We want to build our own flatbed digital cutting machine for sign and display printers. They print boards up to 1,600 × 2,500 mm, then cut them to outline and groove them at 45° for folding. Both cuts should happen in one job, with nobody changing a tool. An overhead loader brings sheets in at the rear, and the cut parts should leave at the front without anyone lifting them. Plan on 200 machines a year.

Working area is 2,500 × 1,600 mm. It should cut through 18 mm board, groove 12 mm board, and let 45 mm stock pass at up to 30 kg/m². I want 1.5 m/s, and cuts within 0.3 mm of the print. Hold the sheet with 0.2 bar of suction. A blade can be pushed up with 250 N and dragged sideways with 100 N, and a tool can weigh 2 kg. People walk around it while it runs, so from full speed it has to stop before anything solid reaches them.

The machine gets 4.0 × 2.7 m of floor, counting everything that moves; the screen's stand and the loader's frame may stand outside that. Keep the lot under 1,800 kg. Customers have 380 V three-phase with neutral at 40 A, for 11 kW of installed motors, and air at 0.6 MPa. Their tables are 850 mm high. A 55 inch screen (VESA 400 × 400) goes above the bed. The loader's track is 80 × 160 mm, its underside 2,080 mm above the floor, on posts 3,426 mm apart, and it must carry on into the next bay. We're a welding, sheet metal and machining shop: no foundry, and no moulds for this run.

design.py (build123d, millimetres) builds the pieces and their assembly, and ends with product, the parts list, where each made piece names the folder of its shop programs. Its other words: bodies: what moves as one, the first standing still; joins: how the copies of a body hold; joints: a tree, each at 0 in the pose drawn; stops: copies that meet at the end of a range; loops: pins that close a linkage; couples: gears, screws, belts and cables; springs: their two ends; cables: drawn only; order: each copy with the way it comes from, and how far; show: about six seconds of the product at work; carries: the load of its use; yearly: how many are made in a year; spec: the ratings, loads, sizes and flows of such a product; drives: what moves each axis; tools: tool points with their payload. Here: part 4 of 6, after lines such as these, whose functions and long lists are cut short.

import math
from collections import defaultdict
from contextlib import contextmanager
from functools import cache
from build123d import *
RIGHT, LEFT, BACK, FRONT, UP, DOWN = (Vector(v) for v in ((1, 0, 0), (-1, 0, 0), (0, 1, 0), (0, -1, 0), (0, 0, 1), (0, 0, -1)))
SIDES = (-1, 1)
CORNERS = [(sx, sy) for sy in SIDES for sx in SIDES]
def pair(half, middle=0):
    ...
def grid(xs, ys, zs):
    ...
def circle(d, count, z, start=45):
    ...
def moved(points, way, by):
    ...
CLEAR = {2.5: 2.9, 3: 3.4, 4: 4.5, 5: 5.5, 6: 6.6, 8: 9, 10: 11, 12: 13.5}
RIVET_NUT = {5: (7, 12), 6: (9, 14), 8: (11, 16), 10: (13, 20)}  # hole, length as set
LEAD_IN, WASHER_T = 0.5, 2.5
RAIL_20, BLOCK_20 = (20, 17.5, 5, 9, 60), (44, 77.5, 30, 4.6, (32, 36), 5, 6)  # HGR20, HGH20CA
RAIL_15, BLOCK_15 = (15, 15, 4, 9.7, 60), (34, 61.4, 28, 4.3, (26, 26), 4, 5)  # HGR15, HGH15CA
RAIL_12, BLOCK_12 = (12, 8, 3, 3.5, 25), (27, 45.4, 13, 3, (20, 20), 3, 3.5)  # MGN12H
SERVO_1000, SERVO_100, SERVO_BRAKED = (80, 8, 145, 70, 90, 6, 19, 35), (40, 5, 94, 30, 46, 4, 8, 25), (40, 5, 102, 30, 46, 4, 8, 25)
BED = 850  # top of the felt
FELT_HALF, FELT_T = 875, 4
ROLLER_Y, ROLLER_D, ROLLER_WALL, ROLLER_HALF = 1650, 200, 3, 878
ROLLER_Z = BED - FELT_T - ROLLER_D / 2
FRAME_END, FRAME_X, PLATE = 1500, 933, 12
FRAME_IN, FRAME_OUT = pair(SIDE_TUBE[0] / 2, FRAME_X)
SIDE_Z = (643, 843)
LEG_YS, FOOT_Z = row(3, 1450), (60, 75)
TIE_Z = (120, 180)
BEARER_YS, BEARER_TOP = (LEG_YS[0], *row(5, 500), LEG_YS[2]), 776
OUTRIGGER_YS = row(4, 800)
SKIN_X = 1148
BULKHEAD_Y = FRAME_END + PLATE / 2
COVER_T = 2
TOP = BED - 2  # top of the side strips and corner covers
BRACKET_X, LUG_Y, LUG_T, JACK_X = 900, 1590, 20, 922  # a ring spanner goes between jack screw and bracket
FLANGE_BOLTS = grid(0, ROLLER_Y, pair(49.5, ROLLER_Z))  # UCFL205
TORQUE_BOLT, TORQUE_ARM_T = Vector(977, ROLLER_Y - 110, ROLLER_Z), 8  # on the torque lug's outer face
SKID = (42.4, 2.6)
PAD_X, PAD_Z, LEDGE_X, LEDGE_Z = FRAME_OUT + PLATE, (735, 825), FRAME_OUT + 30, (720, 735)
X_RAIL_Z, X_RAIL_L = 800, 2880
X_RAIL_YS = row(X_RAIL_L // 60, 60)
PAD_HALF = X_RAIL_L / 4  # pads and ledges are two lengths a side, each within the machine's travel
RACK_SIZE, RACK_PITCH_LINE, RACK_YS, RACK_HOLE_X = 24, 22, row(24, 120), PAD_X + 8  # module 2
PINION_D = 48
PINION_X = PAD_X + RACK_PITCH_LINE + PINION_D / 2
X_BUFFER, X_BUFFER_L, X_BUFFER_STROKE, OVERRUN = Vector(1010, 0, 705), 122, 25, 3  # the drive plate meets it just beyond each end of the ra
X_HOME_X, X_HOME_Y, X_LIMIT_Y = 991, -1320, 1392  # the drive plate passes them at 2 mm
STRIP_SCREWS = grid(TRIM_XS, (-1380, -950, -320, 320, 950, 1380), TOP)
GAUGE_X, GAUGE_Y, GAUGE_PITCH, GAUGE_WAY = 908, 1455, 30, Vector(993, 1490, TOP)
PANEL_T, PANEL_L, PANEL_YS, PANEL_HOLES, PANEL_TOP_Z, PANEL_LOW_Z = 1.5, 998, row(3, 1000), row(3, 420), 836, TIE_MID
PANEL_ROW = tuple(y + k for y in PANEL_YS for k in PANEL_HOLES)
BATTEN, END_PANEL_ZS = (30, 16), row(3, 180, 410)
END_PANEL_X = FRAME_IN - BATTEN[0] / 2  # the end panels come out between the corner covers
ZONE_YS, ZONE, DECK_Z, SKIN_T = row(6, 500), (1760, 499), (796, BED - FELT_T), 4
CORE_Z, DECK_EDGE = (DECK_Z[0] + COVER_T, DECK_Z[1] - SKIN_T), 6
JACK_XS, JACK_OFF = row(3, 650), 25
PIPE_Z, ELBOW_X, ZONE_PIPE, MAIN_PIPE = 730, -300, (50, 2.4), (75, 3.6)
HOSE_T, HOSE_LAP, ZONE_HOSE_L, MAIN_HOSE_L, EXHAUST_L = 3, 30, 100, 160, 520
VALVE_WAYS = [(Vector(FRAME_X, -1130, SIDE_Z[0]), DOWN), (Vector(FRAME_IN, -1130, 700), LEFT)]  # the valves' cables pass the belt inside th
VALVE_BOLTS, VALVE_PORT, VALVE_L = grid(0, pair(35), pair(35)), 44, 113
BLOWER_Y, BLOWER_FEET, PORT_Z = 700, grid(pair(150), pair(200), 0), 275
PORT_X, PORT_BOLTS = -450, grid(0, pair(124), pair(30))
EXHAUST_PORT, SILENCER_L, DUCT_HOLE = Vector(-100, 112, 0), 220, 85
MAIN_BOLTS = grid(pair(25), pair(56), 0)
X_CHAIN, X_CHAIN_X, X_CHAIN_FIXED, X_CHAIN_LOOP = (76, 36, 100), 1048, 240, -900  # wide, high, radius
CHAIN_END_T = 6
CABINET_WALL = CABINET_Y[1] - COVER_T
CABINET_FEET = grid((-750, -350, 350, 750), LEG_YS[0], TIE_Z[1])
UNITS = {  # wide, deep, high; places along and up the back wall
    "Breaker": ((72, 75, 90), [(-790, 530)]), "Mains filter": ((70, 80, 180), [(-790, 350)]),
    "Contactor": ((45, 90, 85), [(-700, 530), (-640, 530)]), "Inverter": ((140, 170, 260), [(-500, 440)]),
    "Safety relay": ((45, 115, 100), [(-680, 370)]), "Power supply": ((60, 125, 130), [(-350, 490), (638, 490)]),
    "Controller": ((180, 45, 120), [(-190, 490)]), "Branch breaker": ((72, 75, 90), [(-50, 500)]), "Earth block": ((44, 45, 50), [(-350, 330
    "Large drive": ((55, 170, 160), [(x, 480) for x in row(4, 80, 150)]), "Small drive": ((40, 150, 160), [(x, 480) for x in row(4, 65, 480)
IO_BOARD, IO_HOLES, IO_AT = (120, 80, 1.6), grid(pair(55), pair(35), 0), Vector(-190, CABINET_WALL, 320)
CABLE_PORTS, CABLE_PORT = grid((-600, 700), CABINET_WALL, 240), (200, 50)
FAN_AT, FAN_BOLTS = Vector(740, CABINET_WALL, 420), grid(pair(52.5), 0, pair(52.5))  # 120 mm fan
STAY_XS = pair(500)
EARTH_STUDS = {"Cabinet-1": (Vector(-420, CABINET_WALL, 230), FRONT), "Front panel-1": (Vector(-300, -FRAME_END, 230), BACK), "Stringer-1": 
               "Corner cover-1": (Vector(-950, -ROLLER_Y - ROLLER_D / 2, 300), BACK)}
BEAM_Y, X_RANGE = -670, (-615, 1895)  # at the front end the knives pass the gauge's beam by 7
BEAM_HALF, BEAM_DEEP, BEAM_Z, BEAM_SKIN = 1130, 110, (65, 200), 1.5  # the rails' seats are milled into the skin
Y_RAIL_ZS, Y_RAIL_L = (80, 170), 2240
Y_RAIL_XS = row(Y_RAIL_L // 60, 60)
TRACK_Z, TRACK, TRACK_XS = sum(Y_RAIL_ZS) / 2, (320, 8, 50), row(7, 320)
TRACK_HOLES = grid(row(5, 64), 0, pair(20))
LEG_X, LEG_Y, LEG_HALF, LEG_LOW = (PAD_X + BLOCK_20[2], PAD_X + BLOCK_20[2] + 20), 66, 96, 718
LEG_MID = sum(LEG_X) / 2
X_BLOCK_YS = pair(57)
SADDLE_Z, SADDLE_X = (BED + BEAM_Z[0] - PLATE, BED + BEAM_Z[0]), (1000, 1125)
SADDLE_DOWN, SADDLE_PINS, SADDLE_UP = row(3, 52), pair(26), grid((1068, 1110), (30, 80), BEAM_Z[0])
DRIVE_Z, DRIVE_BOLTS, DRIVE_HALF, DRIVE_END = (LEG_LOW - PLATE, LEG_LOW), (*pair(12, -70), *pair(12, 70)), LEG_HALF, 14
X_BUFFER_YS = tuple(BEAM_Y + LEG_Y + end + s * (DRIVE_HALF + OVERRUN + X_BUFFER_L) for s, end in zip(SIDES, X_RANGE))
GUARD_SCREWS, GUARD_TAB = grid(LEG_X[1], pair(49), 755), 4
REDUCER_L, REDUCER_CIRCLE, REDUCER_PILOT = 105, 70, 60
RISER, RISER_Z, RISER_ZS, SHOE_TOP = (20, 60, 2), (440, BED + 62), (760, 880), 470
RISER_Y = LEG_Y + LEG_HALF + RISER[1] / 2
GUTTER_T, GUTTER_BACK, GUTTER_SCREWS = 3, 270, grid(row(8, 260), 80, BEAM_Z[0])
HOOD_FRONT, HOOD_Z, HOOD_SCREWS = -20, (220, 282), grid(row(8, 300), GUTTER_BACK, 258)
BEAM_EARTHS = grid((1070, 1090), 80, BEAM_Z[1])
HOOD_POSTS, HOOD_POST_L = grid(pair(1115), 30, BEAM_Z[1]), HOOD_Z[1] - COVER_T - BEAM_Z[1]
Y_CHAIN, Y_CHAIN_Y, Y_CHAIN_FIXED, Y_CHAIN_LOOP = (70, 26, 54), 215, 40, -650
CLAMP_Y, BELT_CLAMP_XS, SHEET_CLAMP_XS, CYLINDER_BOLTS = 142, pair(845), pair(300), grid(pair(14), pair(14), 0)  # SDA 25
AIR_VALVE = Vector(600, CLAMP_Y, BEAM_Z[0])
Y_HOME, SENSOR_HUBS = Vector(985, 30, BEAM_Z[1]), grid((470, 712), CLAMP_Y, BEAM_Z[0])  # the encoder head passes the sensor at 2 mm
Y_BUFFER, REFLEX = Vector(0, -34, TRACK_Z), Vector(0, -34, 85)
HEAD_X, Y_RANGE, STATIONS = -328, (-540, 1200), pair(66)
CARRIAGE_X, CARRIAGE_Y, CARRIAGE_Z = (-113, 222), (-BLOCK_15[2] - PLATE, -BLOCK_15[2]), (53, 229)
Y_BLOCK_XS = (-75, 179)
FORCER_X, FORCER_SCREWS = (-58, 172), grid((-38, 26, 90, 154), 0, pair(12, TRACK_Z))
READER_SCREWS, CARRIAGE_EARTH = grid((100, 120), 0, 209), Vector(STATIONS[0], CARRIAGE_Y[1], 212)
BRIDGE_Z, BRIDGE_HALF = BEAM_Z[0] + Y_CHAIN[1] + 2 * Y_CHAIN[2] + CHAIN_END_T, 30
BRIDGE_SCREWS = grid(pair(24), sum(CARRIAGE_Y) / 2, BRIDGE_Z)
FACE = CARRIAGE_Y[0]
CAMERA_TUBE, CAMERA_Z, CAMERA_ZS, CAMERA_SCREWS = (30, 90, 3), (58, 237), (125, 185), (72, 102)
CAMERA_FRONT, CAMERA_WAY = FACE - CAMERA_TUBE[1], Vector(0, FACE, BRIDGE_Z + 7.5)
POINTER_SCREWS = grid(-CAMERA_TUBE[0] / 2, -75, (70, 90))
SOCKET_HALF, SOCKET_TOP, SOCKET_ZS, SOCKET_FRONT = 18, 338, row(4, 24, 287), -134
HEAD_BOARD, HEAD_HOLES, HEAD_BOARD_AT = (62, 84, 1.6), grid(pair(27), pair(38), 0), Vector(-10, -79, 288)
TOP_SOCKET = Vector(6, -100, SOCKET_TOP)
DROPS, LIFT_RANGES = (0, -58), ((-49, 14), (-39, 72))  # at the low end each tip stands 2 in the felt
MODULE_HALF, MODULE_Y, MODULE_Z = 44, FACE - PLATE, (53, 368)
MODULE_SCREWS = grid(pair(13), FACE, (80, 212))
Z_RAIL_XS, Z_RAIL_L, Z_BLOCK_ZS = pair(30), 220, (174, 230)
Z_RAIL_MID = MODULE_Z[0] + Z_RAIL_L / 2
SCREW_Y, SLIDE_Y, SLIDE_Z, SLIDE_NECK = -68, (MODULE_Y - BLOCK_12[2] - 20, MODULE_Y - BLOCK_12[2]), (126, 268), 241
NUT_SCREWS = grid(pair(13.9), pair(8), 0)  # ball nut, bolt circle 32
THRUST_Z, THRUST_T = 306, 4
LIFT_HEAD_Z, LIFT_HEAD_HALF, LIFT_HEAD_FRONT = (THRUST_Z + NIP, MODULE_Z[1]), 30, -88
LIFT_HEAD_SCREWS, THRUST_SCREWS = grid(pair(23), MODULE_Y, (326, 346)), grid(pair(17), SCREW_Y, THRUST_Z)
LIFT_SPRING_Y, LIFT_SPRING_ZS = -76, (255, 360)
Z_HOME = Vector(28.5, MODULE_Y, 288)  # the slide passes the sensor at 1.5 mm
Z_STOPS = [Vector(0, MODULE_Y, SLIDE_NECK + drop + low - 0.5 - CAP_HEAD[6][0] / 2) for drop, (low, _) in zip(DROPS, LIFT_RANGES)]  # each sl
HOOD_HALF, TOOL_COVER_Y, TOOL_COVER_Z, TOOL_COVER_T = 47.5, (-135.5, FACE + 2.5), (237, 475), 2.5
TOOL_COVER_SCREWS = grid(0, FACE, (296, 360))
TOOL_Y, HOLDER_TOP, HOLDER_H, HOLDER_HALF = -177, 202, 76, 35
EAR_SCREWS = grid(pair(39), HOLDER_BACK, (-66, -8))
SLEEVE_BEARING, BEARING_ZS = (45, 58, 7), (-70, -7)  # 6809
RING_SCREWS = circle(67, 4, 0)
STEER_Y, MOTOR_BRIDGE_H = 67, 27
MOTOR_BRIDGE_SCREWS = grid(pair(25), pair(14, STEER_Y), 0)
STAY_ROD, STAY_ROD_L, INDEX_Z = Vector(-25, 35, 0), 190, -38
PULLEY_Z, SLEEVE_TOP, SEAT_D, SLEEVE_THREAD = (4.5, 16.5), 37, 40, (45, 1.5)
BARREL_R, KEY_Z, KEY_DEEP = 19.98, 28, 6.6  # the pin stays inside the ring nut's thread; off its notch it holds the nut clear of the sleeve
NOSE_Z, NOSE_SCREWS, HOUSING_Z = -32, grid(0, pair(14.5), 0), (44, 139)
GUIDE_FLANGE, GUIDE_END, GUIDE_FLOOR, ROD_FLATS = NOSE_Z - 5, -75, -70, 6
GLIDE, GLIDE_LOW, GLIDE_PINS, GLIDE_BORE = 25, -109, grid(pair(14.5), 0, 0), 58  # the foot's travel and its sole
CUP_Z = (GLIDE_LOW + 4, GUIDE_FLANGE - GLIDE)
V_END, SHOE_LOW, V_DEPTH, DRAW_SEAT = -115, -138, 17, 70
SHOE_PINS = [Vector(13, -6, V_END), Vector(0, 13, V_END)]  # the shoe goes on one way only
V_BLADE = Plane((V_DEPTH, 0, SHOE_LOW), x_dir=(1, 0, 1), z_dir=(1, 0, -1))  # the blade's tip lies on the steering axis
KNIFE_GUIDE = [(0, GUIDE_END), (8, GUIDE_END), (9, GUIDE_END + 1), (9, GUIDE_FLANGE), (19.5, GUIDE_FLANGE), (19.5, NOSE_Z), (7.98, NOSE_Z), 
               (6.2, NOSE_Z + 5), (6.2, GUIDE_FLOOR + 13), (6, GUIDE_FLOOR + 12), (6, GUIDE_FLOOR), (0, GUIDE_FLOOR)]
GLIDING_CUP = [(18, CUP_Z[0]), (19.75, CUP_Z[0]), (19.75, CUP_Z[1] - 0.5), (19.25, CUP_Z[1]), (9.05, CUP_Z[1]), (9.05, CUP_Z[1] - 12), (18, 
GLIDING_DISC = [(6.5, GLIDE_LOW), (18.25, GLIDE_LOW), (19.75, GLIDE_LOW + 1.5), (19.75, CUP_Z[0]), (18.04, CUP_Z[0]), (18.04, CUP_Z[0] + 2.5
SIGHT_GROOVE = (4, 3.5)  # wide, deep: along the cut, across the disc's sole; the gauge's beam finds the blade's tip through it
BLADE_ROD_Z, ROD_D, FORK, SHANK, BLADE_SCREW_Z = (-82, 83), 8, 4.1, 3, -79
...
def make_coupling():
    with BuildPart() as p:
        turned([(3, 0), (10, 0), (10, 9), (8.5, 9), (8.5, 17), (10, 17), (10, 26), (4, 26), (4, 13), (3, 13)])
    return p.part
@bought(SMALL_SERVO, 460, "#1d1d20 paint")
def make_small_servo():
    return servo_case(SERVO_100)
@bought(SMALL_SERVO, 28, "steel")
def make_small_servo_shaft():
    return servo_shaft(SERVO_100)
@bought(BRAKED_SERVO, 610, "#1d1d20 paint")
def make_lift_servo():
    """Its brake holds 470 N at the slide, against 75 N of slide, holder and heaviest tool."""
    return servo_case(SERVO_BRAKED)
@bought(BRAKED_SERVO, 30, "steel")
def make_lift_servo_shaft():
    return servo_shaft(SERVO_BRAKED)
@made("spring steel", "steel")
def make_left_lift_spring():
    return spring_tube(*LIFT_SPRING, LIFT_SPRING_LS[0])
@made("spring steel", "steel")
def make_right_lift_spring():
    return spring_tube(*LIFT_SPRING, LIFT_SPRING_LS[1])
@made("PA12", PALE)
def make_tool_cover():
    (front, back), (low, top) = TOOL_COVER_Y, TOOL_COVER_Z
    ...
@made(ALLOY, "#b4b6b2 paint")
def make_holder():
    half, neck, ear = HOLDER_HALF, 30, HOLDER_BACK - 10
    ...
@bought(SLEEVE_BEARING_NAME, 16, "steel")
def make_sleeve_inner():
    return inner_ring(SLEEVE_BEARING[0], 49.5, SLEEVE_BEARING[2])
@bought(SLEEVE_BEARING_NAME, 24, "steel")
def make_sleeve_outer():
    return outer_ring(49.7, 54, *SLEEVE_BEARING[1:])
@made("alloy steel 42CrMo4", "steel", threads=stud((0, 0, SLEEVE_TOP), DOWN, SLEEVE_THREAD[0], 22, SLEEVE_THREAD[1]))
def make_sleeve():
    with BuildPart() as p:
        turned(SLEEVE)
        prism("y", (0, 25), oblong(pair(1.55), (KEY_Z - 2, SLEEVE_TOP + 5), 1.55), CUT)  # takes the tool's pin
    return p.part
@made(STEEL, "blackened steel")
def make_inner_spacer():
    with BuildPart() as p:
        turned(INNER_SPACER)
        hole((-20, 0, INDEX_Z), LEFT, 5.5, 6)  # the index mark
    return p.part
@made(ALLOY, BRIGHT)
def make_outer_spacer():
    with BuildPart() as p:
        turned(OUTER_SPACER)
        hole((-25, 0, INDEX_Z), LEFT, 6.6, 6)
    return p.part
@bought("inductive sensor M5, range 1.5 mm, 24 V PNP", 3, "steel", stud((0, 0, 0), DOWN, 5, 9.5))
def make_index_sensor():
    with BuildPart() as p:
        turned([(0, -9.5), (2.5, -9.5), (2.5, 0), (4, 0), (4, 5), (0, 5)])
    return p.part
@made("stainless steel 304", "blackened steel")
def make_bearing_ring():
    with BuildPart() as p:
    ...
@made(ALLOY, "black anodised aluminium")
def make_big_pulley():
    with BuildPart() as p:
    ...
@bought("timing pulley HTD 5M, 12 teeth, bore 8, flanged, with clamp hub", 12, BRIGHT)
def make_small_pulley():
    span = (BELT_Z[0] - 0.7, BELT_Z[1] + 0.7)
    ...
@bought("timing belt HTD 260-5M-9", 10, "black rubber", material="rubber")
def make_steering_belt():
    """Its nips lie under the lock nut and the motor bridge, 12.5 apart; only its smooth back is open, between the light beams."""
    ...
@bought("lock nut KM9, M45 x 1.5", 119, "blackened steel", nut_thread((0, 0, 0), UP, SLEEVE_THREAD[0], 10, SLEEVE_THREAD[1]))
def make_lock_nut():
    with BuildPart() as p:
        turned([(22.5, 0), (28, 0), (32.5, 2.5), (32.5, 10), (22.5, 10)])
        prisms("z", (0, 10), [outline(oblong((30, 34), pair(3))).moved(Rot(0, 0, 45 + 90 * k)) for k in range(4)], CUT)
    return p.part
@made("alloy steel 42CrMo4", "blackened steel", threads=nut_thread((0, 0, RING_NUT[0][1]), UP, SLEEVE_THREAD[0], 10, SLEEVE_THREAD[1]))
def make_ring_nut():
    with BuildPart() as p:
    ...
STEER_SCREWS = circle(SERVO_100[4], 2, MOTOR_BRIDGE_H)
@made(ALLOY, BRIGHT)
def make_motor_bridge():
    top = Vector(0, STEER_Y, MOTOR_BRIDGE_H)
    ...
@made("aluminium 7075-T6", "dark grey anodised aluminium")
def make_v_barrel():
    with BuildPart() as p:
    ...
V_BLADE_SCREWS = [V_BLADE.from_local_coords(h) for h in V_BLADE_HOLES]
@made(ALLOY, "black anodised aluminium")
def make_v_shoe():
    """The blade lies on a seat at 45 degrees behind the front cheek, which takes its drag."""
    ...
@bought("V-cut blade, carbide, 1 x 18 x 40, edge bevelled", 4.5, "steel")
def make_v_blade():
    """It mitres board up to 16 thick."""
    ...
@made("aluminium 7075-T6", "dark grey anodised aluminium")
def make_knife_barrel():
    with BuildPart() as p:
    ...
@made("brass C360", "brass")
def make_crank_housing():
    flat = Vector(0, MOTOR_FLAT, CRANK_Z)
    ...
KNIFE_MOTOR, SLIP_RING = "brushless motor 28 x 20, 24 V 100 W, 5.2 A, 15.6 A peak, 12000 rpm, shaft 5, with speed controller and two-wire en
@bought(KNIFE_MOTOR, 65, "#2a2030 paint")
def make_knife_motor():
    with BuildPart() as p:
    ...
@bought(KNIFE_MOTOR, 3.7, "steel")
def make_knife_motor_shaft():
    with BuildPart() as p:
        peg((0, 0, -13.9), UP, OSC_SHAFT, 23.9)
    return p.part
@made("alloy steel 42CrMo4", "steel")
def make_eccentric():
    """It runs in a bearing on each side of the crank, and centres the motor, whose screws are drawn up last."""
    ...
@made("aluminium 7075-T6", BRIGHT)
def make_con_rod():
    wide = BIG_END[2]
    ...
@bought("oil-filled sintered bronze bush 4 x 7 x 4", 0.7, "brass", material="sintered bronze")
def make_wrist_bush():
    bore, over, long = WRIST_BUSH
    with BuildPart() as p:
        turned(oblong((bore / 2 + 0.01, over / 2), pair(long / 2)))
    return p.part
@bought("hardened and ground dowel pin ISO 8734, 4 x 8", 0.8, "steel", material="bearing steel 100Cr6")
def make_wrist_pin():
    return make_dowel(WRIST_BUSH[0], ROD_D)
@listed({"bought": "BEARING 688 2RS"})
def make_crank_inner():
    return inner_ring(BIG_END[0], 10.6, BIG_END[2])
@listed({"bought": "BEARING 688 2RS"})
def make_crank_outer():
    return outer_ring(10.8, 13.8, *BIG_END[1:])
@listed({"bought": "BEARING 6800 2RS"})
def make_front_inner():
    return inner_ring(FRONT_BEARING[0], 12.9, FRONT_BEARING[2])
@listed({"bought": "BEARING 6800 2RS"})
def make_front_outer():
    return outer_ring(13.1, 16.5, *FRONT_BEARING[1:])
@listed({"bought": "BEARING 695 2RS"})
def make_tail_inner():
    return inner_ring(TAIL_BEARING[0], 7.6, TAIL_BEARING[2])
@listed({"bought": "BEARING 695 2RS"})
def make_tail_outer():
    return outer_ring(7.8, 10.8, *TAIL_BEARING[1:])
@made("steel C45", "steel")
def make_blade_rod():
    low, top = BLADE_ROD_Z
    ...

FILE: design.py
@bought("oil-filled sintered bronze bush 8 x 12 x 12", 5, "brass", material="sintered bronze")
def make_rod_bush():
    with BuildPart() as p:
        pipe((0, 0, 0), UP, (12, 1.98), 12)
    return p.part


GUIDE_SLOT = (ROD_FLATS + 0.08, 11.5)


@made("phosphor bronze", "bronze")
def make_knife_guide():
    wide, long = GUIDE_SLOT
    with BuildPart() as p:
        turned(KNIFE_GUIDE)
        prism("z", (GUIDE_END, GUIDE_FLOOR), oblong(pair(wide / 2), pair(long / 2), wide / 2), CUT)
        holes(moved(NOSE_SCREWS, UP, NOSE_Z), DOWN, CLEAR[3], NOSE_Z - GUIDE_FLANGE)
        holes(moved(GLIDE_PINS, UP, NOSE_Z), DOWN, 4.2, NOSE_Z - GUIDE_FLANGE)
    return p.part


@made(ALLOY, "dark grey anodised aluminium")
def make_gliding_cup():
    """It rides on the stock with 10 to 29 N, and strips it from the blade."""
    with BuildPart() as p:
        turned(GLIDING_CUP)
        tapped(moved(GLIDE_PINS, UP, CUP_Z[1]), DOWN, 3, 6)
        holes(moved(NOSE_SCREWS, UP, CUP_Z[1]), DOWN, 6.2, 12)  # for the guide's screws and their driver
        for way in (BACK, FRONT):  # the key reaches the blade's set screw
            hole(UP * BLADE_SCREW_Z - way * 20, way, 7, 5)
    return p.part


GLIDE_PIN_L, GLIDE_HEAD, GLIDE_SPRING = NOSE_Z - CUP_Z[1], 3, (7, 0.7)
GLIDE_SPRING_L = GLIDE_BORE - GLIDE_HEAD


@bought("shoulder screw, shoulder 4 x 30, thread M3 x 5, head 7 x 3", 4, "steel", stud((0, 0, 0), DOWN, 3, 5))
def make_glide_pin():
    with BuildPart() as p:
        turned([(0, -5), (1.5, -5), (1.5, 0), (2, 0), (2, GLIDE_PIN_L), (3.5, GLIDE_PIN_L), (3.5, GLIDE_PIN_L + GLIDE_HEAD), (0, GLIDE_PIN_L + GLIDE_HEAD)])
        prism("z", (GLIDE_PIN_L + 1, GLIDE_PIN_L + GLIDE_HEAD), hexagon(2.5), CUT)
    return p.part


@made("spring steel", "steel")
def make_glide_spring():
    return spring_tube(*GLIDE_SPRING, GLIDE_SPRING_L)


@made("acetal (POM)", "white plastic")
def make_gliding_disc():
    wide, deep = SIGHT_GROOVE
    with BuildPart() as p:
        turned(GLIDING_DISC)
        block(pair(SEAT_D / 2), pair(wide / 2), (GLIDE_LOW, GLIDE_LOW + deep), CUT)
    return p.part

@bought("oscillating blade, carbide, shank 3, 0.6 x 4 x 24, edge bevelled", 1.3, "steel")
def make_knife_blade():
    """It cuts toward +x, through stock up to 21 thick."""
    neck = BLADE_ROD_Z[0] - 1
    heel = Vector(-KNIFE_TIP[0], 0, neck - 1)
    edge = Vector(KNIFE_TIP[0], 0, KNIFE_TIP[1]) - heel
    with BuildPart() as p:
        peg((0, 0, neck), UP, SHANK - 0.02, 15)
        block(pair(2), (-2, -1), pair(3, BLADE_SCREW_Z), CUT)  # the set screw's flat
        prism("y", pair(0.3), [(-heel.X, neck), (heel.X, neck), (heel.X, heel.Z), KNIFE_TIP])
        for s in SIDES:
            extrude(Plane(heel, x_dir=BACK.cross(edge), z_dir=edge) * outline([(-0.05, s * 0.01), (-0.05, s * 0.4), (1.4, s * 0.4)]), 26, dir=edge.normalized(), mode=CUT)
    return p.part


@bought(SLIP_RING, 25, "steel", stud((0, 0, 0), DOWN, 8, 8))
def make_slip_rotor():
    with BuildPart() as p:
        turned([(0, -8), (4, -8), (4, 0), (12, 0), (12, 3), (7, 3), (7, 28), (0, 28)])
    return p.part


ARM_Z = (26, 29)


@bought(SLIP_RING, 60, "#b4b6b2 paint")
def make_slip_stator():
    with BuildPart() as p:
        turned([(7.1, 3.1), (21, 3.1), (21, 36, 4), (0, 36), (0, 28.1), (7.1, 28.1)])
        prism("z", ARM_Z, [(0, 12), (STAY_ROD.X + 2, STAY_ROD.Y + 4.2), (STAY_ROD.X - 5, STAY_ROD.Y + 4.2), (STAY_ROD.X - 5, STAY_ROD.Y - 3), (-14, 0)])
        peg((-5, -18, 20), FRONT, 15, 10)  # the cable's outlet
        hole((STAY_ROD.X, STAY_ROD.Y, ARM_Z[0]), UP, CLEAR[5], 3)
    return p.part


# ================================================================ where each copy goes, and in what order
PLACES, BODIES, JOINS, JOINTS, COUPLES, SPRINGS, STOPS, DRIVES = defaultdict(list), defaultdict(list, frame=[]), [], [], [], [], [], []
# Screws, nuts and set screws on the gantry, the head and the rollers are set in medium thread lock.
BENCHES = [[]]  # the steps of the machine, and of each group that is being built aside


def place(piece, body, *spots):
    """Lists copies of a piece on a body, and gives their names."""
    names = [f"{piece}-{len(PLACES[piece]) + k + 1}" for k in range(len(spots))]
    PLACES[piece] += spots
    BODIES[body] += names
    return names


def put(names, way, travel):
    BENCHES[-1].append({"put": names, "from": [round(v, 6) for v in way], "travel": travel})
    return names


def fit(piece, body, spots, way, travel):
    return put(place(piece, body, *spots), way, travel)


def fit_one(piece, body, spot, way, travel):
    return fit(piece, body, [spot], way, travel)[0]


@contextmanager
def aside(name, way, travel):
    """A group that is built on the bench and then brought in."""
    BENCHES.append([])
    yield
    steps = BENCHES.pop()
    BENCHES[-1].append({"group": name, "steps": steps})
    put(["@" + name], way, travel)


def join(ones, others, how):
    JOINS.extend([a, b, how] for a in ([ones] if isinstance(ones, str) else ones) for b in ([others] if isinstance(others, str) else others))


def spot(frame, point):
    return (frame * Pos(point)).position


def heading(frame, way):
    return spot(frame, way) - frame.position

def standard(kind, size):
    PIECES[f"{kind} {size}"] = {"bought": f"{STANDARDS[kind]} {size}"}
    return f"{kind} {size}"


def screws(kind, size, body, points, way, frame=HERE, travel=None):
    """Heads bear at the points; the shanks run along way."""
    return fit(standard(kind, size), body, [frame * aim(p, -way) for p in points], heading(frame, -way), travel or float(size.split("x")[1]) + 3)


def rivet_nuts(size, host, points, way):
    """Set in the wall of a tube, which is too thin for a thread."""
    length = RIVET_NUT[size][1]
    PIECES[f"Rivet nut M{size}"] = {"bought": f"steel rivet nut M{size}, flush head", "grams": round(size * length / 25), "finish": "zinc steel", "threads": nut_thread((0, 0, -4), DOWN, size, length - 4)}
    join(host, fit(f"Rivet nut M{size}", "frame", [aim(p, -way) for p in points], -way, length + 3), "crimp")


def clinch_nuts(size, host, body, points, out, frame=HERE):
    join(host, fit(standard("Clinch nut", f"M{size}"), body, [frame * aim(p, out) for p in points], out, 10), "press")


def earth_stud(host):
    at, out = EARTH_STUDS[host]
    join(host, fit_one("Earth stud", "frame", aim(at, out), out, 30), "weld")


def joint(name, kind, on, at, axis, **more):
    JOINTS.append({"name": name, "type": kind, "on": on, "moves": name, "at": list(at), "axis": list(axis), **more})


def copies(piece, shape):
    return [where * shape for where in PLACES[piece]]


def turn(side):
    return Rot(0, 0, 0 if side > 0 else 180)


def corner_name(s, sy):
    return f"{'left' if s < 0 else 'right'} {'front' if sy < 0 else 'rear'}"


def at_corner(point, s, sy):
    return Vector(s * point.X, sy * point.Y, point.Z)


def on_face(at, along, out):
    """For rails and blocks: their y along the rail, their z out of the face."""
    return Plane(at, x_dir=along.cross(out), z_dir=out).location


def panel_part(piece, at, out, thick, nut="Panel nut"):
    name = fit_one(piece, "frame", aim(at, out), out, 70)
    fit_one(nut, "frame", aim(at - out * thick, -out), -out, 62)
    return name


def weld_frame():
    legs, beams = {}, {}
    for s in SIDES:
        for y in LEG_YS:
            plate = fit_one("Foot plate", "frame", Pos(s * FRAME_X, y), UP, 50)
            legs[s, y] = fit_one("Leg", "frame", Pos(s * FRAME_X, y) * turn(y), UP, 600)
            join(plate, legs[s, y], "weld")
    stringers = {}
    for s, sy in CORNERS:
        stringers[s, sy] = fit_one("Stringer", "frame", Pos(s * FRAME_X, sy * LEG_YS[2] / 2), UP, 600)
        join(stringers[s, sy], [legs[s, 0], legs[s, sy * LEG_YS[2]]], "weld")
    earth_stud(stringers[-1, -1])
    ties = {y: fit_one("Cross tie", "frame", Pos(0, y), UP, 600) for y in LEG_YS + pair(BLOWER_FEET[-1].Y, BLOWER_Y)}
    for y, tie in ties.items():
        join(tie, [legs[s, y] if y in LEG_YS else stringers[s, 1] for s in SIDES], "weld")
    for s, piece in zip(SIDES, ("Manifold beam", "Side beam")):
        beams[s] = fit_one(piece, "frame", turn(s), UP, 300)
        join(beams[s], [legs[s, y] for y in LEG_YS], "weld")
    for y in BEARER_YS:
        join(fit_one("Deck bearer", "frame", Pos(0, y), UP, 200), beams.values(), "weld")
    join(fit_one("Belt skid", "frame", Pos(0, 0, ROLLER_Z - ROLLER_D / 2 - FELT_T - SKID[0] / 2), BACK, 150), [legs[s, 0] for s in SIDES], "weld")
    nuts = [(6, ties[LEG_YS[0]], CABINET_FEET, DOWN), (8, ties[LEG_YS[2]], grid(STAY_XS, pair(20, LEG_YS[2]), TIE_Z[1]), DOWN),
            *[(10, ties[y], grid(pair(BLOWER_FEET[-1].X), y, TIE_Z[1]), DOWN) for y in pair(BLOWER_FEET[-1].Y, BLOWER_Y)]]
    for s in SIDES:
        out = RIGHT * s
        lengths = [Pos(0, y) * turn(s) for y in pair(PAD_HALF)]
        ledges = [fit_one("Rack ledge", "frame", at, out, 60) for at in lengths]
        lug = fit_one("Stop lug", "frame", Pos(0, X_BUFFER_YS[0] + LUG_T / 2) * turn(s), out, 60)
        join([*ledges, lug], beams[s], "weld")
        join(ledges[0], lug, "weld")
        join([fit_one("Rail pad", "frame", at, out, 60) for at in lengths], beams[s], "weld")
        riggers = fit("Outrigger", "frame", [Pos(0, y) * turn(s) for y in OUTRIGGER_YS], out, 150)
        for name, y in zip(riggers, OUTRIGGER_YS):
            join(name, stringers[s, math.copysign(1, y)], "weld")
        sill = fit_one("Sill", "frame", turn(s), out, 60)
        join(sill, riggers, "weld")
        nuts += [(5, sill, grid(s * SKIN_X, PANEL_ROW, PANEL_LOW_Z), -out), (6, sill, [Vector(s * b.X, PORTAL_Y + b.Y, b.Z) for b in PORTAL_BOLTS], UP)]
    nuts += [(5, name, [Vector(at.X, at.Y, TIE_Z[1])], DOWN) for name, at in zip(riggers[::2], TRAY_SCREWS)]
    for s, sy in CORNERS:
        bulkhead = fit_one("Bulkhead", "frame", Pos(0, sy * BULKHEAD_Y) * turn(s), BACK * sy, 50)
        bracket = fit_one("Roller bracket", "frame", Pos(s * BRACKET_X, 0) * turn(sy), BACK * sy, 50)
        join(bulkhead, [beams[s], legs[s, sy * LEG_YS[2]], bracket], "weld")
        join(fit_one("Jack lug", "frame", Pos(0, sy * LUG_Y) * turn(s), UP, 150), bracket, "weld")
        join(fit_one("Panel batten", "frame", Pos(s * END_PANEL_X, sy * (FRAME_END - BATTEN[1] / 2)), BACK * sy, 50), legs[s, sy * LEG_YS[2]], "weld")
    join(fit_one("Torque lug", "frame", HERE, RIGHT, 60), bulkhead, "weld")
    for group in nuts:
        rivet_nuts(*group)
    for at, out in VALVE_WAYS:
        join(beams[1], fit_one("Frame grommet", "frame", aim(at, out), out, 15), "press")
    feet = grid(pair(FRAME_X), LEG_YS, 0)
    fit(standard("Nut", "M20"), "frame", [aim(f + UP * FOOT_Z[0], DOWN) for f in feet], DOWN, 30)
    fit("Levelling foot", "frame", [Pos(f) for f in feet], DOWN, 130)


def fit_x_guides():
    for s in SIDES:
        side, out = turn(s), RIGHT * s
        fit_one("Rack", "frame", side, out, 60)
        screws("Screw", "M6x20", "frame", grid(RACK_HOLE_X, RACK_YS, LEDGE_Z[0] + 6.5), UP, side, 30)
        rail = place("X rail", "frame", side * on_face((PAD_X, 0, X_RAIL_Z), BACK, RIGHT))
        blocks = place("X block", "gantry", *[Pos(0, BEAM_Y + LEG_Y) * side * on_face((PAD_X, y, X_RAIL_Z), BACK, RIGHT) for y in X_BLOCK_YS])
        put(rail + blocks, out, 60)
        for covered in (False, True):
            screws("Screw", "M5x20", "frame", [h for h in grid(PAD_X + RAIL_20[3], X_RAIL_YS, X_RAIL_Z) if covered == (abs(s * h.Y - BEAM_Y - LEG_Y) < LEG_HALF + 10)], LEFT, side)
        BENCHES[-1][-1]["aside"] = {name: [0, 300, 0] for name in blocks}
        for y in [X_HOME_Y] + [X_LIMIT_Y] * (s > 0):
            home = Vector(s * X_HOME_X, y, LEDGE_Z[0])
            fit_one("Home sensor", "frame", Pos(home) * Rot(0, 180, 0), DOWN, 30)
            screws("Screw", "M3x16", "frame", [home + Vector(0, k, -7) for k in pair(8)], UP)
        for sy, y in zip(SIDES, X_BUFFER_YS):
            body, seat = f"{corner_name(s, sy)} buffer", Plane((s * X_BUFFER.X, y, X_BUFFER.Z), x_dir=RIGHT, z_dir=FRONT * sy).location
            unit = put(place("X buffer", "frame", seat) + place("X buffer plunger", body, seat), FRONT * sy, 40)
            fit_one("X buffer nut", "frame", seat, BACK * sy, 20)
            joint(body, "slide", "frame", spot(seat, UP * ABSORBER_END), BACK * sy, range=[0, X_BUFFER_STROKE])
            STOPS.extend({"joint": body, "at": at, "between": unit[::-1]} for at in (0, X_BUFFER_STROKE))


def fit_hose(size, kind, at, way, length, ends):
    """A hose from at along way, with a clip over each spigot."""
    name = fit_one(f"{size} hose", "frame", aim(at, way), -way, 40)
    join(name, fit(f"{kind} clip", "frame", [Plane(at + way * s, x_dir=DOWN, z_dir=way).location for s in (HOSE_LAP / 2, length - HOSE_LAP / 2)[:ends]], -way, length), "clamp")
    return name


def fit_vacuum():
    blower = Pos(0, BLOWER_Y)
    fit("Blower mount", "frame", [blower * Pos(f + UP * TIE_Z[1]) for f in BLOWER_FEET], UP, 40)
    fit_one("Blower", "frame", blower, RIGHT, 1600)
    screws("Screw", "M10x20", "frame", moved(BLOWER_FEET, UP, BLOWER_BASE + 10), DOWN, blower)
    port = blower * Pos(PORT_X, 0, PORT_Z)
    valve = fit_one("Reversing valve", "frame", port, LEFT, 100)
    screws("Screw", "M8x20", "frame", moved(PORT_BOLTS, LEFT, 12), RIGHT, port)
    silencer = fit_one("Silencer", "frame", port * aim(EXHAUST_PORT, BACK), BACK, 30)
    with aside("exhaust", BACK, 40):
        join(silencer, fit_hose("Exhaust", "Main", spot(port, EXHAUST_PORT + BACK * SILENCER_L), BACK, EXHAUST_L, 1), "press")
    with aside("main duct", LEFT, 450):  # solvent-cemented
        elbow = fit_one("Main elbow", "frame", blower * Pos(-FRAME_X, 0, PORT_Z) * turn(-1), UP, 50)
        run = fit_one("Main pipe", "frame", blower * Pos(0, 0, PORT_Z), RIGHT, 60)
        rise = fit_one("Main riser", "frame", blower * Pos(-FRAME_X, 0), UP, 60)
        join([elbow, fit_one("Main flange", "frame", blower * Pos(-FRAME_X, 0, SIDE_Z[0]), UP, 60)], rise, "glue")
        join(elbow, run, "glue")
        join([valve, run], fit_hose("Main", "Main", Vector(MAIN_HOSE_X, BLOWER_Y, PORT_Z), LEFT, MAIN_HOSE_L, 2), "press")
    screws("Screw", "M6x16", "frame", MAIN_BOLTS, UP, blower * Pos(-FRAME_X, 0, SIDE_Z[0] - 10))
    relief = Pos(-FRAME_X, -BLOWER_Y, SIDE_Z[0])
    fit_one("Relief valve", "frame", relief, DOWN, 60)
    screws("Screw", "M6x16", "frame", moved(MAIN_BOLTS, DOWN, 10), UP, relief)
    for k, y in enumerate(ZONE_YS):
        at = Pos(-FRAME_IN, y, PIPE_Z)
        valve = fit_one("Zone valve", "frame", at, UP, 200)
        screws("Screw", "M6x16", "frame", moved(VALVE_BOLTS, RIGHT, 10), LEFT, at, VALVE_L + 20)
        with aside(f"zone duct {k + 1}", RIGHT, 60):
            run = fit_one("Zone pipe", "frame", Pos(0, y, PIPE_Z), RIGHT, 60)
            elbow = fit_one("Zone elbow", "frame", Pos(ELBOW_X, y, PIPE_Z), RIGHT, 60)
            join([valve, run], fit_hose("Zone", "Zone", Vector(VALVE_L - HOSE_LAP - FRAME_IN, y, PIPE_Z), RIGHT, ZONE_HOSE_L, 2), "press")
        join(elbow, run, "glue")
        feet = grid(JACK_XS, pair(250 - JACK_OFF, y), 0)
        fit(standard("Nut", "M10"), "frame", [Pos(f + UP * BEARER_TOP) for f in feet], UP, 20)
        jacks = fit("Deck jack", "frame", [Pos(f + UP * DECK_Z[0]) for f in feet], UP, 50)
        with aside(f"deck zone {k + 1}", UP, 100):
            pan, core = (fit_one(piece, "frame", Pos(0, y), UP, 60) for piece in ("Deck tray", "Honeycomb"))
            longs = fit("Long deck edge", "frame", [Pos(0, at) for at in pair((ZONE[1] - DECK_EDGE) / 2, y)], UP, 60)
            shorts = fit("Short deck edge", "frame", [Pos(x, y) for x in pair((ZONE[0] - DECK_EDGE) / 2)], UP, 60)
            join([core, *longs, *shorts], [pan, fit_one("Deck skin", "frame", Pos(0, y), UP, 60)], "glue")
            join(longs, shorts, "glue")
        join(pan, [*jacks, elbow], "glue")  # bedded in epoxy once the jacks are levelled


def fit_cabinet():
    with aside("cabinet", FRONT, 300):
        case = fit_one("Cabinet", "frame", CABINET_PLACE, FRONT, 50)
        for size, spots in CABINET_NUTS.items():
            clinch_nuts(size, case, "frame", moved(spots, BACK, COVER_T), BACK)
        earth_stud(case)
        join(case, fit("Cable frame", "frame", [Pos(c) for c in CABLE_PORTS], FRONT, 220), "press")
        for name, (_, spots) in UNITS.items():
            fit(name, "frame", [Pos(x, CABINET_WALL, z) for x, z in spots], FRONT, 220)
        screws("Screw", "M4x8", "frame", [s + FRONT * 3 for name in UNITS for s in unit_screws(name)], BACK, travel=220)
        fit_one("Fan", "frame", Pos(FAN_AT), FRONT, 220)
        screws("Screw", "M4x30", "frame", moved(FAN_BOLTS, FRONT, 25), BACK, Pos(FAN_AT))
        board = Plane(IO_AT, x_dir=RIGHT, z_dir=FRONT).location
        fit("Board spacer", "frame", [board * Pos(h) for h in IO_HOLES], FRONT, 220)
        fit_one("Valve board", "frame", board * Pos(0, 0, 8), FRONT, 220)
        screws("Screw", "M3x6", "frame", moved(IO_HOLES, UP, 8 + IO_BOARD[2]), DOWN, board)
    screws("Button screw", "M6x16", "frame", moved(CABINET_FEET, UP, COVER_T), DOWN)


def fit_conveyor():
    tubes = []
    for sy, body in zip(SIDES, ("front roller", "belt feed")):
        centre = Vector(0, sy * ROLLER_Y, ROLLER_Z)
        ends = {s: Plane(centre, x_dir=DOWN, z_dir=RIGHT * s).location for s in SIDES}
        with aside(body, BACK * sy, 250):
            tube = fit_one("Roller tube", body, ends[1], UP, 50)
            for s in SIDES:
                disc = fit_one("Roller disc", body, ends[s], RIGHT * s, 40)
                journal = fit_one("Drive journal" if s + sy == 2 else "Idle journal", body, ends[s], RIGHT * s, 40)
                join(disc, [tube, journal], "weld")
        for s in SIDES:
            seat = ends[s] * Pos(0, 0, BEARING_SEAT)
            insert = place("Bearing insert", body, seat)
            put(place("Bearing housing", "frame", seat) + insert, RIGHT * s, 200)
            screws("Set screw", "M6x6", body, [INSERT_SCREW + LEFT * 1.49], RIGHT, seat)
            bolts = [Vector(0, sy * b.Y, b.Z) for b in FLANGE_BOLTS]
            for kind, x in (("Washer", BRACKET_X - PLATE / 2), ("Nut", BRACKET_X - PLATE / 2 - WASHER_T)):
                fit(standard(kind, "M12"), "frame", [aim(b + RIGHT * s * x, LEFT * s) for b in bolts], BACK * sy, 150)
            fit(standard("Washer", "M12"), "frame", [aim(b + RIGHT * s * (BEARING_SEAT + 14), RIGHT * s) for b in bolts], RIGHT * s, 40)
            screws("Bolt", "M12x45", "frame", moved(bolts, RIGHT * s, BEARING_SEAT + 14 + WASHER_T), LEFT * s)
            jack = Vector(s * JACK_X, sy * (ROLLER_Y - 34 - 60), ROLLER_Z)
            fit_one(standard("Bolt", "M10x60"), "frame", aim(jack, FRONT * sy), FRONT * sy, 37)
        joint(body, "hinge", "frame", centre, RIGHT)
        tubes.append(tube)
    key = fit_one("Roller key", "belt feed", ends[1], DOWN, 30)
    motor, hub = place("Gearmotor", "frame", ends[1]) + place("Gearmotor hub", "belt feed", ends[1])
    put([motor, hub], RIGHT, 200)
    screws("Set screw", "M6x8", "belt feed", [HUB_SCREW + LEFT * 0.49], RIGHT, ends[1])
    fit_one(standard("Nut", "M8"), "frame", aim(TORQUE_BOLT + LEFT * PLATE, LEFT), UP, 150)
    screws("Screw", "M8x30", "frame", [TORQUE_BOLT + RIGHT * TORQUE_ARM_T], LEFT)
    belt = place("Felt belt", "frame", Pos(0, 0, ROLLER_Z))
    BENCHES[-1].append({"put": belt, "in_place": "wound"})
    COUPLES.append({"follows": "front roller", "drive": "belt feed", "between": tubes, "belt": belt[0]})
    DRIVES.append({"joint": "belt feed", "by": [motor, hub], "rated": 53, "peak": 130, "speed": 300})


def fit_strips():
    for s in SIDES:
        with aside(("left", "right")[s > 0] + " strip", UP, 40):
            strip = fit_one("Side strip", "frame", turn(s), UP, 40)
            join(strip, fit_one("Small grommet", "frame", Pos(s * GAUGE_WAY.X, -GAUGE_WAY.Y, TOP), UP, 15), "press")
        screws("Button screw", "M5x10", "frame", STRIP_SCREWS, DOWN, turn(s))
        gauge = Pos(s * GAUGE_X, -GAUGE_Y, TOP) * turn(s)
        fit_one("Knife gauge", "frame", gauge, UP, 40)
        screws("Screw", "M4x16", "frame", grid(0, pair(GAUGE_PITCH / 2), 12), DOWN, gauge)


GANTRY = Pos(0, BEAM_Y, BED)
HEAD = GANTRY * Pos(HEAD_X, 0)


def fit_legs():
    fit_one("Chain tray", "frame", HERE, UP, 60)
    screws("Button screw", "M5x16", "frame", TRAY_SCREWS, DOWN)
    fit_one("X chain", "frame", Pos(X_CHAIN_X, X_CHAIN_LOOP, X_CHAIN_FLOOR) * Rot(0, 0, 90), UP, 40)
    screws("Button screw", "M4x8", "frame", grid(pair(CHAIN_BOLTS[1], X_CHAIN_X), X_CHAIN_FIXED - 12, TIE_Z[1]), UP)
    fit_one("X chain end", "gantry", Pos(X_CHAIN_X, X_CHAIN_MOVING, X_CHAIN_TOP - CHAIN_END_T) * Rot(0, 0, 90), UP, 40)
    for k, (s, hand) in enumerate(zip(SIDES, ("left", "right")), 1):
        leg, out, middle = Pos(0, BEAM_Y + LEG_Y) * turn(s), RIGHT * s, Pos(0, BEAM_Y + LEG_Y)
        fit_one("Gantry leg", "gantry", leg, out, 150)
        screws("Screw", "M5x16", "gantry", moved(X_BLOCK_SCREWS, LEFT, 9), LEFT, leg)
        face = leg * Pos(PINION_X, 0, DRIVE_Z[0])
        flange, pinion_body, rotor_body = face * Pos(0, 0, -REDUCER_L) * Rot(0, 0, 90 * s), f"{hand} pinion", f"{hand} X rotor"
        with aside(f"{hand} X drive", out, 150):
            output, sun = place("Reducer output", pinion_body, face) + place("Reducer input", rotor_body, face)
            put([*place("Reducer", "gantry", face), output, sun], UP, 50)
            motor, shaft = put(place("X motor", "gantry", flange) + place("X motor shaft", rotor_body, flange), DOWN, 60)
            screws("Screw", "M6x20", "gantry", circle(SERVO_1000[4], 4, -SERVO_1000[1]), UP, flange)
            fit_one("Drive plate", "gantry", face, UP, 80)
            screws("Screw", "M5x16", "gantry", moved(REDUCER_BOLTS, UP, PLATE - 5.5), DOWN, face)
            pinion = fit_one("Pinion", pinion_body, face, UP, 60)
        join(shaft, sun, "clamp")
        join(pinion, output, "press")
        screws("Screw", "M8x45", "gantry", grid(LEG_MID, DRIVE_BOLTS, DRIVE_Z[0] - DRIVE_END), UP, leg)
        fit_one("Pinion guard", "gantry", leg, out, 60)
        screws("Button screw", "M4x12", "gantry", moved(GUARD_SCREWS, RIGHT, GUARD_TAB), LEFT, leg)
        for body in (pinion_body, rotor_body):
            joint(body, "hinge", "gantry", face.position, UP)
        COUPLES.append({"follows": pinion_body, "drive": "gantry", "ratio": s * 360 / (math.pi * PINION_D), "between": [pinion, f"Rack-{k}"], "unit": True})
        COUPLES.append({"follows": rotor_body, "drive": pinion_body, "ratio": 5, "between": [sun, output], "unit": True})
        pins = fit(standard("Dowel", "6x20"), "gantry", [middle * Pos(s * LEG_MID, y, SADDLE_Z[0] - 11) for y in SADDLE_PINS], UP, 30)
        join(pins, f"Gantry leg-{k}", "press")
        fit_one(f"{hand.capitalize()} saddle", "gantry", middle, UP, 40)
        screws("Screw", "M8x20", "gantry", grid(s * LEG_MID, SADDLE_DOWN, SADDLE_Z[1] - 8.2), DOWN, middle)
    DRIVES.append({"joint": "gantry", "by": [motor, shaft], "rated": 1250, "peak": 4370, "speed": 1800})  # both motors together; only the right one is named
    for s, hand in zip(SIDES, ("left", "right")):
        with aside(f"{hand} riser", RIGHT * s, 150):
            at = Pos(s * LEG_MID, BEAM_Y + RISER_Y)
            riser = fit_one("Cable riser", "gantry", at, UP, 50)
            if s > 0:
                join(riser, fit_one("Chain shoe", "gantry", HERE, FRONT, 30), "weld")
            join(riser, fit_one("Riser insert", "gantry", at * Pos(0, 0, RISER_Z[0]) * Rot(180, 0, 0), DOWN, 10), "press")
            join(riser, fit_one("Riser insert", "gantry", at * Pos(0, 0, RISER_Z[1]), UP, 10), "press")
    screws("Button screw", "M5x12", "gantry", grid(pair(LEG_MID), RISER_FRONT + RISER[2], RISER_ZS), FRONT, travel=RISER[1] + 15)
    screws("Button screw", "M4x8", "gantry", SHOE_CHAIN_SCREWS, DOWN)


def fitting_side(clamp):
    """The belt clamps' fittings face outward, so that their hoses hang clear of the stock."""
    return math.copysign(1, clamp.X if clamp.X in BELT_CLAMP_XS else -clamp.X)


def fit_clamps():
    for k, at in enumerate(CLAMPS, 1):
        body, low = f"clamp {k}", at.X in BELT_CLAMP_XS
        kind, end = ("Belt", at + DOWN * SHORT_L) if low else ("Sheet", at + UP * GUTTER_T)
        where = GANTRY * Pos(end) * turn(fitting_side(at))
        case, rod = put(place(f"{kind} cylinder", "gantry", where) + place(f"{kind} piston", body, where), DOWN if low else UP, 40)
        bolts = [at + b + UP * (GUTTER_T * low) for b in CYLINDER_BOLTS[::3]]
        screws("Button screw", "M5x12", "gantry", bolts, DOWN if low else UP, GANTRY)
        fit_one("Clamp pad", body, where * Pos(0, 0, -ROD_OUT), DOWN, 30)
        joint(body, "slide", "gantry", where.position, DOWN, range=[0, end.Z - ROD_OUT - PAD_T])  # down to the felt
        DRIVES.append({"joint": body, "by": [case, rod], "rated": 265, "peak": 265, "speed": 200})
    fit_one("Air valve", "gantry", GANTRY * Pos(AIR_VALVE), UP, 60)
    fit("Sensor hub", "gantry", [GANTRY * Pos(at) for at in SENSOR_HUBS], UP, 60)
    screws("Button screw", "M4x10", "gantry", GUTTER_UNIT_SCREWS, UP, GANTRY)


def fit_beam():
    with aside("beam", UP, 300):
        beam = fit_one("Beam", "gantry", GANTRY, UP, 50)
        fit("Y rail", "gantry", [GANTRY * on_face((0, 0, z), RIGHT, FRONT) for z in Y_RAIL_ZS], FRONT, 50)
        screws("Screw", "M4x20", "gantry", grid(Y_RAIL_XS, -RAIL_15[3], Y_RAIL_ZS), BACK, GANTRY)
        fit("Y block", "carriage", [HEAD * on_face(at, RIGHT, FRONT) for at in grid(Y_BLOCK_XS, 0, Y_RAIL_ZS)], LEFT, BEAM_HALF)
        join(beam, fit_one("Encoder tape", "gantry", GANTRY, UP, 20), "glue")
        fit_one("Home sensor", "gantry", GANTRY * Pos(Y_HOME) * Rot(0, 0, 90), UP, 20)
        screws("Screw", "M3x12", "gantry", [Y_HOME + Vector(x, 0, 7) for x in pair(8)], DOWN, GANTRY)
        screws("Button screw", "M5x10", "gantry", BEAM_EARTHS, DOWN, GANTRY)
        fit("Cover post", "gantry", [GANTRY * Pos(at) for at in HOOD_POSTS], UP, 20)
        with aside("gutter", DOWN, 300):
            gutter = fit_one("Gutter", "gantry", GANTRY, DOWN, 30)
            clinch_nuts(4, gutter, "gantry", moved(HOOD_SCREWS, FRONT, GUTTER_T), FRONT, GANTRY)
            join(gutter, fit("Gutter grommet", "gantry", [GANTRY * Pos(x, CLAMP_Y, BEAM_Z[0]) for x in pair(HOSE_WAY_X)], UP, 15), "press")
        screws("Button screw", "M5x10", "gantry", moved(GUTTER_SCREWS, DOWN, GUTTER_T), UP, GANTRY)
        fit_clamps()
        fit_one("Y chain", "gantry", GANTRY * Pos(Y_CHAIN_LOOP, Y_CHAIN_Y, BEAM_Z[0]), UP, 250)
        screws("Button screw", "M4x8", "gantry", Y_CHAIN_SCREWS, UP, GANTRY)
    screws("Screw", "M6x20", "gantry", [Vector(s * b.X, b.Y, b.Z - PLATE) for s in SIDES for b in SADDLE_UP], UP, GANTRY)
    with aside("carriage", FRONT, 100):
        plate = fit_one("Carriage plate", "carriage", HEAD, FRONT, 30)
        forcer = fit_one("Forcer", "carriage", HEAD, BACK, 40)
        screws("Screw", "M5x12", "carriage", moved(FORCER_SCREWS, BACK, FACE + 5.5), BACK, HEAD)
        fit_one("Encoder head", "carriage", HEAD, BACK, 40)
        screws("Screw", "M3x12", "carriage", moved(READER_SCREWS, BACK, FACE + 4), BACK, HEAD)
        screws("Button screw", "M5x10", "carriage", [CARRIAGE_EARTH], FRONT, HEAD)
        for s, x in zip(SIDES, CARRIAGE_X):
            join(plate, fit_one("Reflector", "carriage", HEAD * Pos(x + s, REFLEX.Y, REFLEX.Z), RIGHT * s, 20), "glue")
    screws("Screw", "M4x12", "carriage", moved(Y_BLOCK_SCREWS, BACK, 4.5), BACK, HEAD)
    tracks = {}  # the magnets go on after the carriage: first those beside it, then, with the carriage pushed over these, the rest
    for x in sorted(TRACK_XS, key=lambda x: -abs(x - HEAD_X - sum(CARRIAGE_X) / 2)):
        tracks[x] = fit_one("Magnet track", "gantry", GANTRY * Pos(x, 0, TRACK_Z), FRONT, 30)
        screws("Button screw", "M4x12", "gantry", moved(TRACK_HOLES, BACK, 2.5), BACK, GANTRY * Pos(x, 0, TRACK_Z))
        if CARRIAGE_X[0] - TRACK[0] / 2 < x - HEAD_X < CARRIAGE_X[1] + TRACK[0] / 2:
            for step in BENCHES[-1][-2:]:
                step["aside"] = {name: [2 * TRACK[0], 0, 0] for name in BODIES["carriage"]}
    fit_one("Y chain end", "carriage", HEAD * Pos(12, Y_CHAIN_Y, BRIDGE_Z - CHAIN_END_T), UP, 100)
    fit_one("Cable bridge", "carriage", HEAD, UP, 100)
    screws("Button screw", "M4x10", "carriage", moved(BRIDGE_SCREWS, UP, 3), DOWN, HEAD)
    screws("Button screw", "M4x8", "carriage", moved(BRIDGE_CHAIN_SCREWS, UP, 3), DOWN, HEAD)
    DRIVES.append({"joint": "carriage", "by": [tracks[TRACK_XS[2]], forcer], "rated": 220, "peak": 660, "speed": 1800})  # the forcer runs over all seven tracks; one is named


def fit_camera():
    with aside("camera post", FRONT, 150):
        fit_one("Camera post", "carriage", HEAD, UP, 30)
        fit_one("Camera", "carriage", HEAD, DOWN, 70)
        screws("Button screw", "M3x8", "carriage", grid(0, CAMERA_FRONT, CAMERA_SCREWS), BACK, HEAD)
        fit_one("Pointer", "carriage", HEAD, DOWN, 70)
        screws("Button screw", "M3x8", "carriage", POINTER_SCREWS, RIGHT, HEAD)
    screws("Screw", "M5x12", "carriage", grid(0, FACE - CAMERA_TUBE[2], CAMERA_ZS), BACK, HEAD)
    with aside("socket housing", UP, 60):
        fit_one("Socket housing", "carriage", HEAD, UP, 30)
        fronts = grid(0, SOCKET_FRONT, SOCKET_ZS)
        nuts = place(standard("Thin nut", "M12x1"), "carriage", *[HEAD * Plane(f + BACK * 2.5, x_dir=UP, z_dir=BACK).location for f in fronts])
        BENCHES[-1].append({"put": nuts, "path": [[0, 20, 0], [50, 0, 0]]})
        fit("Tool socket", "carriage", [HEAD * aim(f, FRONT) for f in fronts], FRONT, 30)
        fit_one("Head board", "carriage", HEAD * HEAD_BOARD_PLACE, RIGHT, 50)
        screws("Tapping screw", "2.9x8", "carriage", moved(HEAD_BOSSES, RIGHT, HEAD_BOARD[2]), LEFT, HEAD)
        fit_one(standard("Thin nut", "M12x1"), "carriage", HEAD * Plane(TOP_SOCKET + DOWN * 2.5, x_dir=BACK, z_dir=DOWN).location, RIGHT, 40)
        fit_one("Tool socket", "carriage", HEAD * Pos(TOP_SOCKET), UP, 30)
    screws("Tapping screw", "2.9x13", "carriage", [SOCKET_FOOT], BACK, HEAD)


def bearing(inner, outer, shaft_body, housing_body, where, way, travel):
    return put(place(inner, shaft_body, where) + place(outer, housing_body, where), way, travel)


def servo(kind, body, rotor, where, way):
    return put(place(f"{kind} servo", body, where) + place(f"{kind} servo shaft", rotor, where), way, 40)

def fit_module(k):
    lift, spindle, steer, pulley = f"lift {k}", f"lift screw {k}", f"steer {k}", f"steer rotor {k}"
    module = HEAD * Pos(STATIONS[k - 1], 0)
    slide = module * Pos(0, 0, DROPS[k - 1])
    tool, axis = slide * Pos(0, TOOL_Y, HOLDER_TOP), module * Pos(0, SCREW_Y)
    fit_one("Module plate", "carriage", module, FRONT, 200)
    screws("Screw", "M5x16", "carriage", moved(MODULE_SCREWS, FRONT, PLATE - 5.5), BACK, module)
    fit("Z rail", "carriage", [module * on_face((x, MODULE_Y, Z_RAIL_MID), UP, FRONT) for x in Z_RAIL_XS], FRONT, 200)
    screws("Screw", "M3x10", "carriage", grid(Z_RAIL_XS, MODULE_Y - RAIL_12[3], tuple(Z_RAIL_MID + y for y in Z_RAIL_YS)), BACK, module)
    fit("Z block", lift, [slide * on_face(at, UP, FRONT) for at in grid(Z_RAIL_XS, MODULE_Y, Z_BLOCK_ZS)], UP, 320)
    fit_one("Home sensor", "carriage", module * on_face(Z_HOME, UP, FRONT), FRONT, 200)
    screws("Screw", "M3x16", "carriage", [Z_HOME + Vector(0, -7, z) for z in pair(8)], BACK, module)
    screws("Screw", "M6x10", "carriage", [Z_STOPS[k - 1]], BACK, module)
    fit_one("Slide", lift, slide, FRONT, 200)
    screws("Screw", "M3x12", lift, moved(Z_BLOCK_SCREWS, BACK, 11), BACK, slide)
    shaft, nut = put(place("Ball screw", spindle, axis) + place("Ball nut", lift, slide * Pos(NUT_SEAT)), UP, 200)
    screws("Screw", "M4x16", lift, [NUT_SEAT + s + UP * 8 for s in NUT_SCREWS], DOWN, slide)
    with aside(f"lift head {k}", UP, 100):
        head = fit_one("Lift head", "carriage", module, UP, 30)
        for z in (7, 0):
            inner, outer = bearing("Thrust inner", "Thrust outer", spindle, "carriage", axis * Pos(0, 0, THRUST_Z + z), DOWN, 30)
            join(inner, shaft, "press")
            join(outer, head, "press")
        fit_one("Thrust plate", "carriage", module, DOWN, 20)
        screws("Button screw", "M3x10", "carriage", moved(THRUST_SCREWS, DOWN, THRUST_T), UP, module)
        fit_one("Short post", "carriage", module * aim((-LIFT_HEAD_HALF, LIFT_SPRING_Y, LIFT_SPRING_ZS[1]), LEFT), LEFT, 20)
    screws("Screw", "M5x40", "carriage", [Vector(s.X, LIFT_HEAD_FRONT + 6, s.Z) for s in LIFT_HEAD_SCREWS], BACK, module)
    fit_one("Thrust nut", spindle, axis * Pos(0, 0, THRUST_Z + 14), UP, 80)
    coupling = fit_one("Coupling", spindle, axis * Pos(0, 0, THRUST_Z + 23), UP, 80)
    flange = axis * Pos(0, 0, LIFT_HEAD_Z[1]) * Rot(0, 0, LIFT_SERVO_TURN) * Rot(180, 0, 0)
    motor = servo("Lift", "carriage", spindle, flange, UP)
    join(coupling, [shaft, motor[1]], "clamp")
    screws("Screw", "M4x12", "carriage", grid(pair(SERVO_100[4] / 2), 0, LIFT_HEAD_Z[1] + SERVO_100[1]), DOWN, axis)
    fit_one("Short post", lift, slide * aim((-LIFT_HEAD_HALF, LIFT_SPRING_Y, LIFT_SPRING_ZS[0]), LEFT), LEFT, 8)
    hooks = [spot(frame, (-LIFT_HEAD_HALF - 7, LIFT_SPRING_Y, z)) for frame, z in ((slide, LIFT_SPRING_ZS[0] + 3), (module, LIFT_SPRING_ZS[1] - 3))]
    spring = fit_one(("Left", "Right")[k - 1] + " lift spring", "carriage", Pos(hooks[0]), FRONT, 150)
    SPRINGS.append({"copy": spring, "from": [lift, list(hooks[0])], "to": ["carriage", list(hooks[1])]})
    joint(lift, "slide", "carriage", spot(slide, NUT_SEAT), UP, range=list(LIFT_RANGES[k - 1]))
    joint(spindle, "hinge", "carriage", spot(axis, UP * THRUST_Z), UP)
    COUPLES.append({"follows": spindle, "drive": lift, "ratio": -72, "between": [shaft, nut], "unit": True})
    DRIVES.append({"joint": lift, "by": motor, "rated": 360, "peak": 1080, "speed": 250, "brake": True})

    with aside(f"holder {k}", FRONT, 200):
        holder = fit_one("Holder", lift, tool, UP, 30)
        low = bearing("Sleeve inner", "Sleeve outer", steer, lift, tool * Pos(0, 0, BEARING_ZS[0]), UP, 90)
        fit_one("Outer spacer", lift, tool, UP, 90)
        sleeve = fit_one("Sleeve", steer, tool, DOWN, 130)
        fit_one("Inner spacer", steer, tool, UP, 120)
        high = bearing("Sleeve inner", "Sleeve outer", steer, lift, tool * Pos(0, 0, BEARING_ZS[1]), UP, 60)
        join(sleeve, [low[0], high[0]], "press")
        join(holder, [low[1], high[1]], "press")
        fit_one("Bearing ring", lift, tool, UP, 60)
        screws("Button screw", "M3x10", lift, moved(RING_SCREWS, UP, 3), DOWN, tool)
        fit_one("Index sensor", lift, tool * aim((-HOLDER_HALF, 0, INDEX_Z), LEFT), LEFT, 20)
        big = fit_one("Big pulley", steer, tool, UP, 60)
        screws("Set screw", "M3x3", steer, [Vector(0, -25.5, sum(PULLEY_Z) / 2)], BACK, tool)
        flange = tool * Pos(0, STEER_Y, MOTOR_BRIDGE_H) * Rot(180, 0, 0)
        with aside(f"steering motor {k}", UP, 60):
            fit_one("Motor bridge", lift, tool, UP, 30)
            motor = servo("Small", lift, pulley, flange, UP)
            screws("Screw", "M4x12", lift, [s + Vector(0, STEER_Y, SERVO_100[1]) for s in STEER_SCREWS], DOWN, tool)
            small = fit_one("Small pulley", pulley, tool * Pos(0, STEER_Y), DOWN, 40)
            join(small, motor[1], "clamp")
        belt = place("Steering belt", lift, tool)
        BENCHES[-1].append({"put": belt, "in_place": "wound"})  # it is laid over both pulleys while the bridge is loose
        screws("Screw", "M4x35", lift, moved(MOTOR_BRIDGE_SCREWS, UP, MOTOR_BRIDGE_H), DOWN, tool)
        fit_one("Lock nut", steer, tool * Pos(0, 0, PULLEY_Z[1]), UP, 40)
        if k == 2:
            fit_one(standard("Rod", f"M5x{STAY_ROD_L}"), lift, tool * Pos(STAY_ROD + UP * (STAY_ROD_L - 10)), UP, 20)  # grade 8.8
    screws("Screw", "M4x20", lift, moved(EAR_SCREWS, FRONT, 10), BACK, tool)
    joint(steer, "hinge", lift, tool.position, UP)
    joint(pulley, "hinge", lift, flange.position, UP)
    COUPLES.append({"follows": pulley, "drive": steer, "between": [small, big], "belt": belt[0]})
    DRIVES.append({"joint": steer, "by": motor, "rated": 0.92, "peak": 2.7, "speed": 6000})
    fit_one("Tool cover", "carriage", module, UP, 260)
    screws("Button screw", "M4x10", "carriage", moved(TOOL_COVER_SCREWS, BACK, TOOL_COVER_T), FRONT, module)
    return tool


def key_pin(barrel, body, tool):
    join(barrel, fit_one(standard("Dowel", "3x8"), body, tool * aim((0, BARREL_R - KEY_DEEP, KEY_Z), BACK), BACK, 15), "press")


def fit_v_tool(tool, body="steer 1"):
    """The shoe is wider than the sleeve: it goes on from below, on its two pins, and is drawn up from above."""
    with aside("V-cut tool", UP, 200):
        barrel = fit_one("V barrel", body, tool, UP, 30)
        key_pin(barrel, body, tool)
        join(barrel, fit(standard("Dowel", "4x12"), body, [tool * Pos(at + DOWN * 4) for at in SHOE_PINS], DOWN, 15), "press")
    fit_one("Ring nut", body, tool, UP, 70)
    with aside("V-cut shoe", DOWN, 10):
        fit_one("V shoe", body, tool, DOWN, 20)
        fit_one("V blade", body, tool * V_BLADE.location, V_BLADE.z_dir, 20)
        screws("Button screw", "M3x6", body, moved(V_BLADE_SCREWS, V_BLADE.z_dir, 1), -V_BLADE.z_dir, tool)
    BENCHES[-1][-1] = {"put": ["@V-cut shoe"], "path": [[0, 0, -10], [0, -60, 0]]}
    screws("Screw", "M8x200", body, [UP * DRAW_SEAT], DOWN, tool)
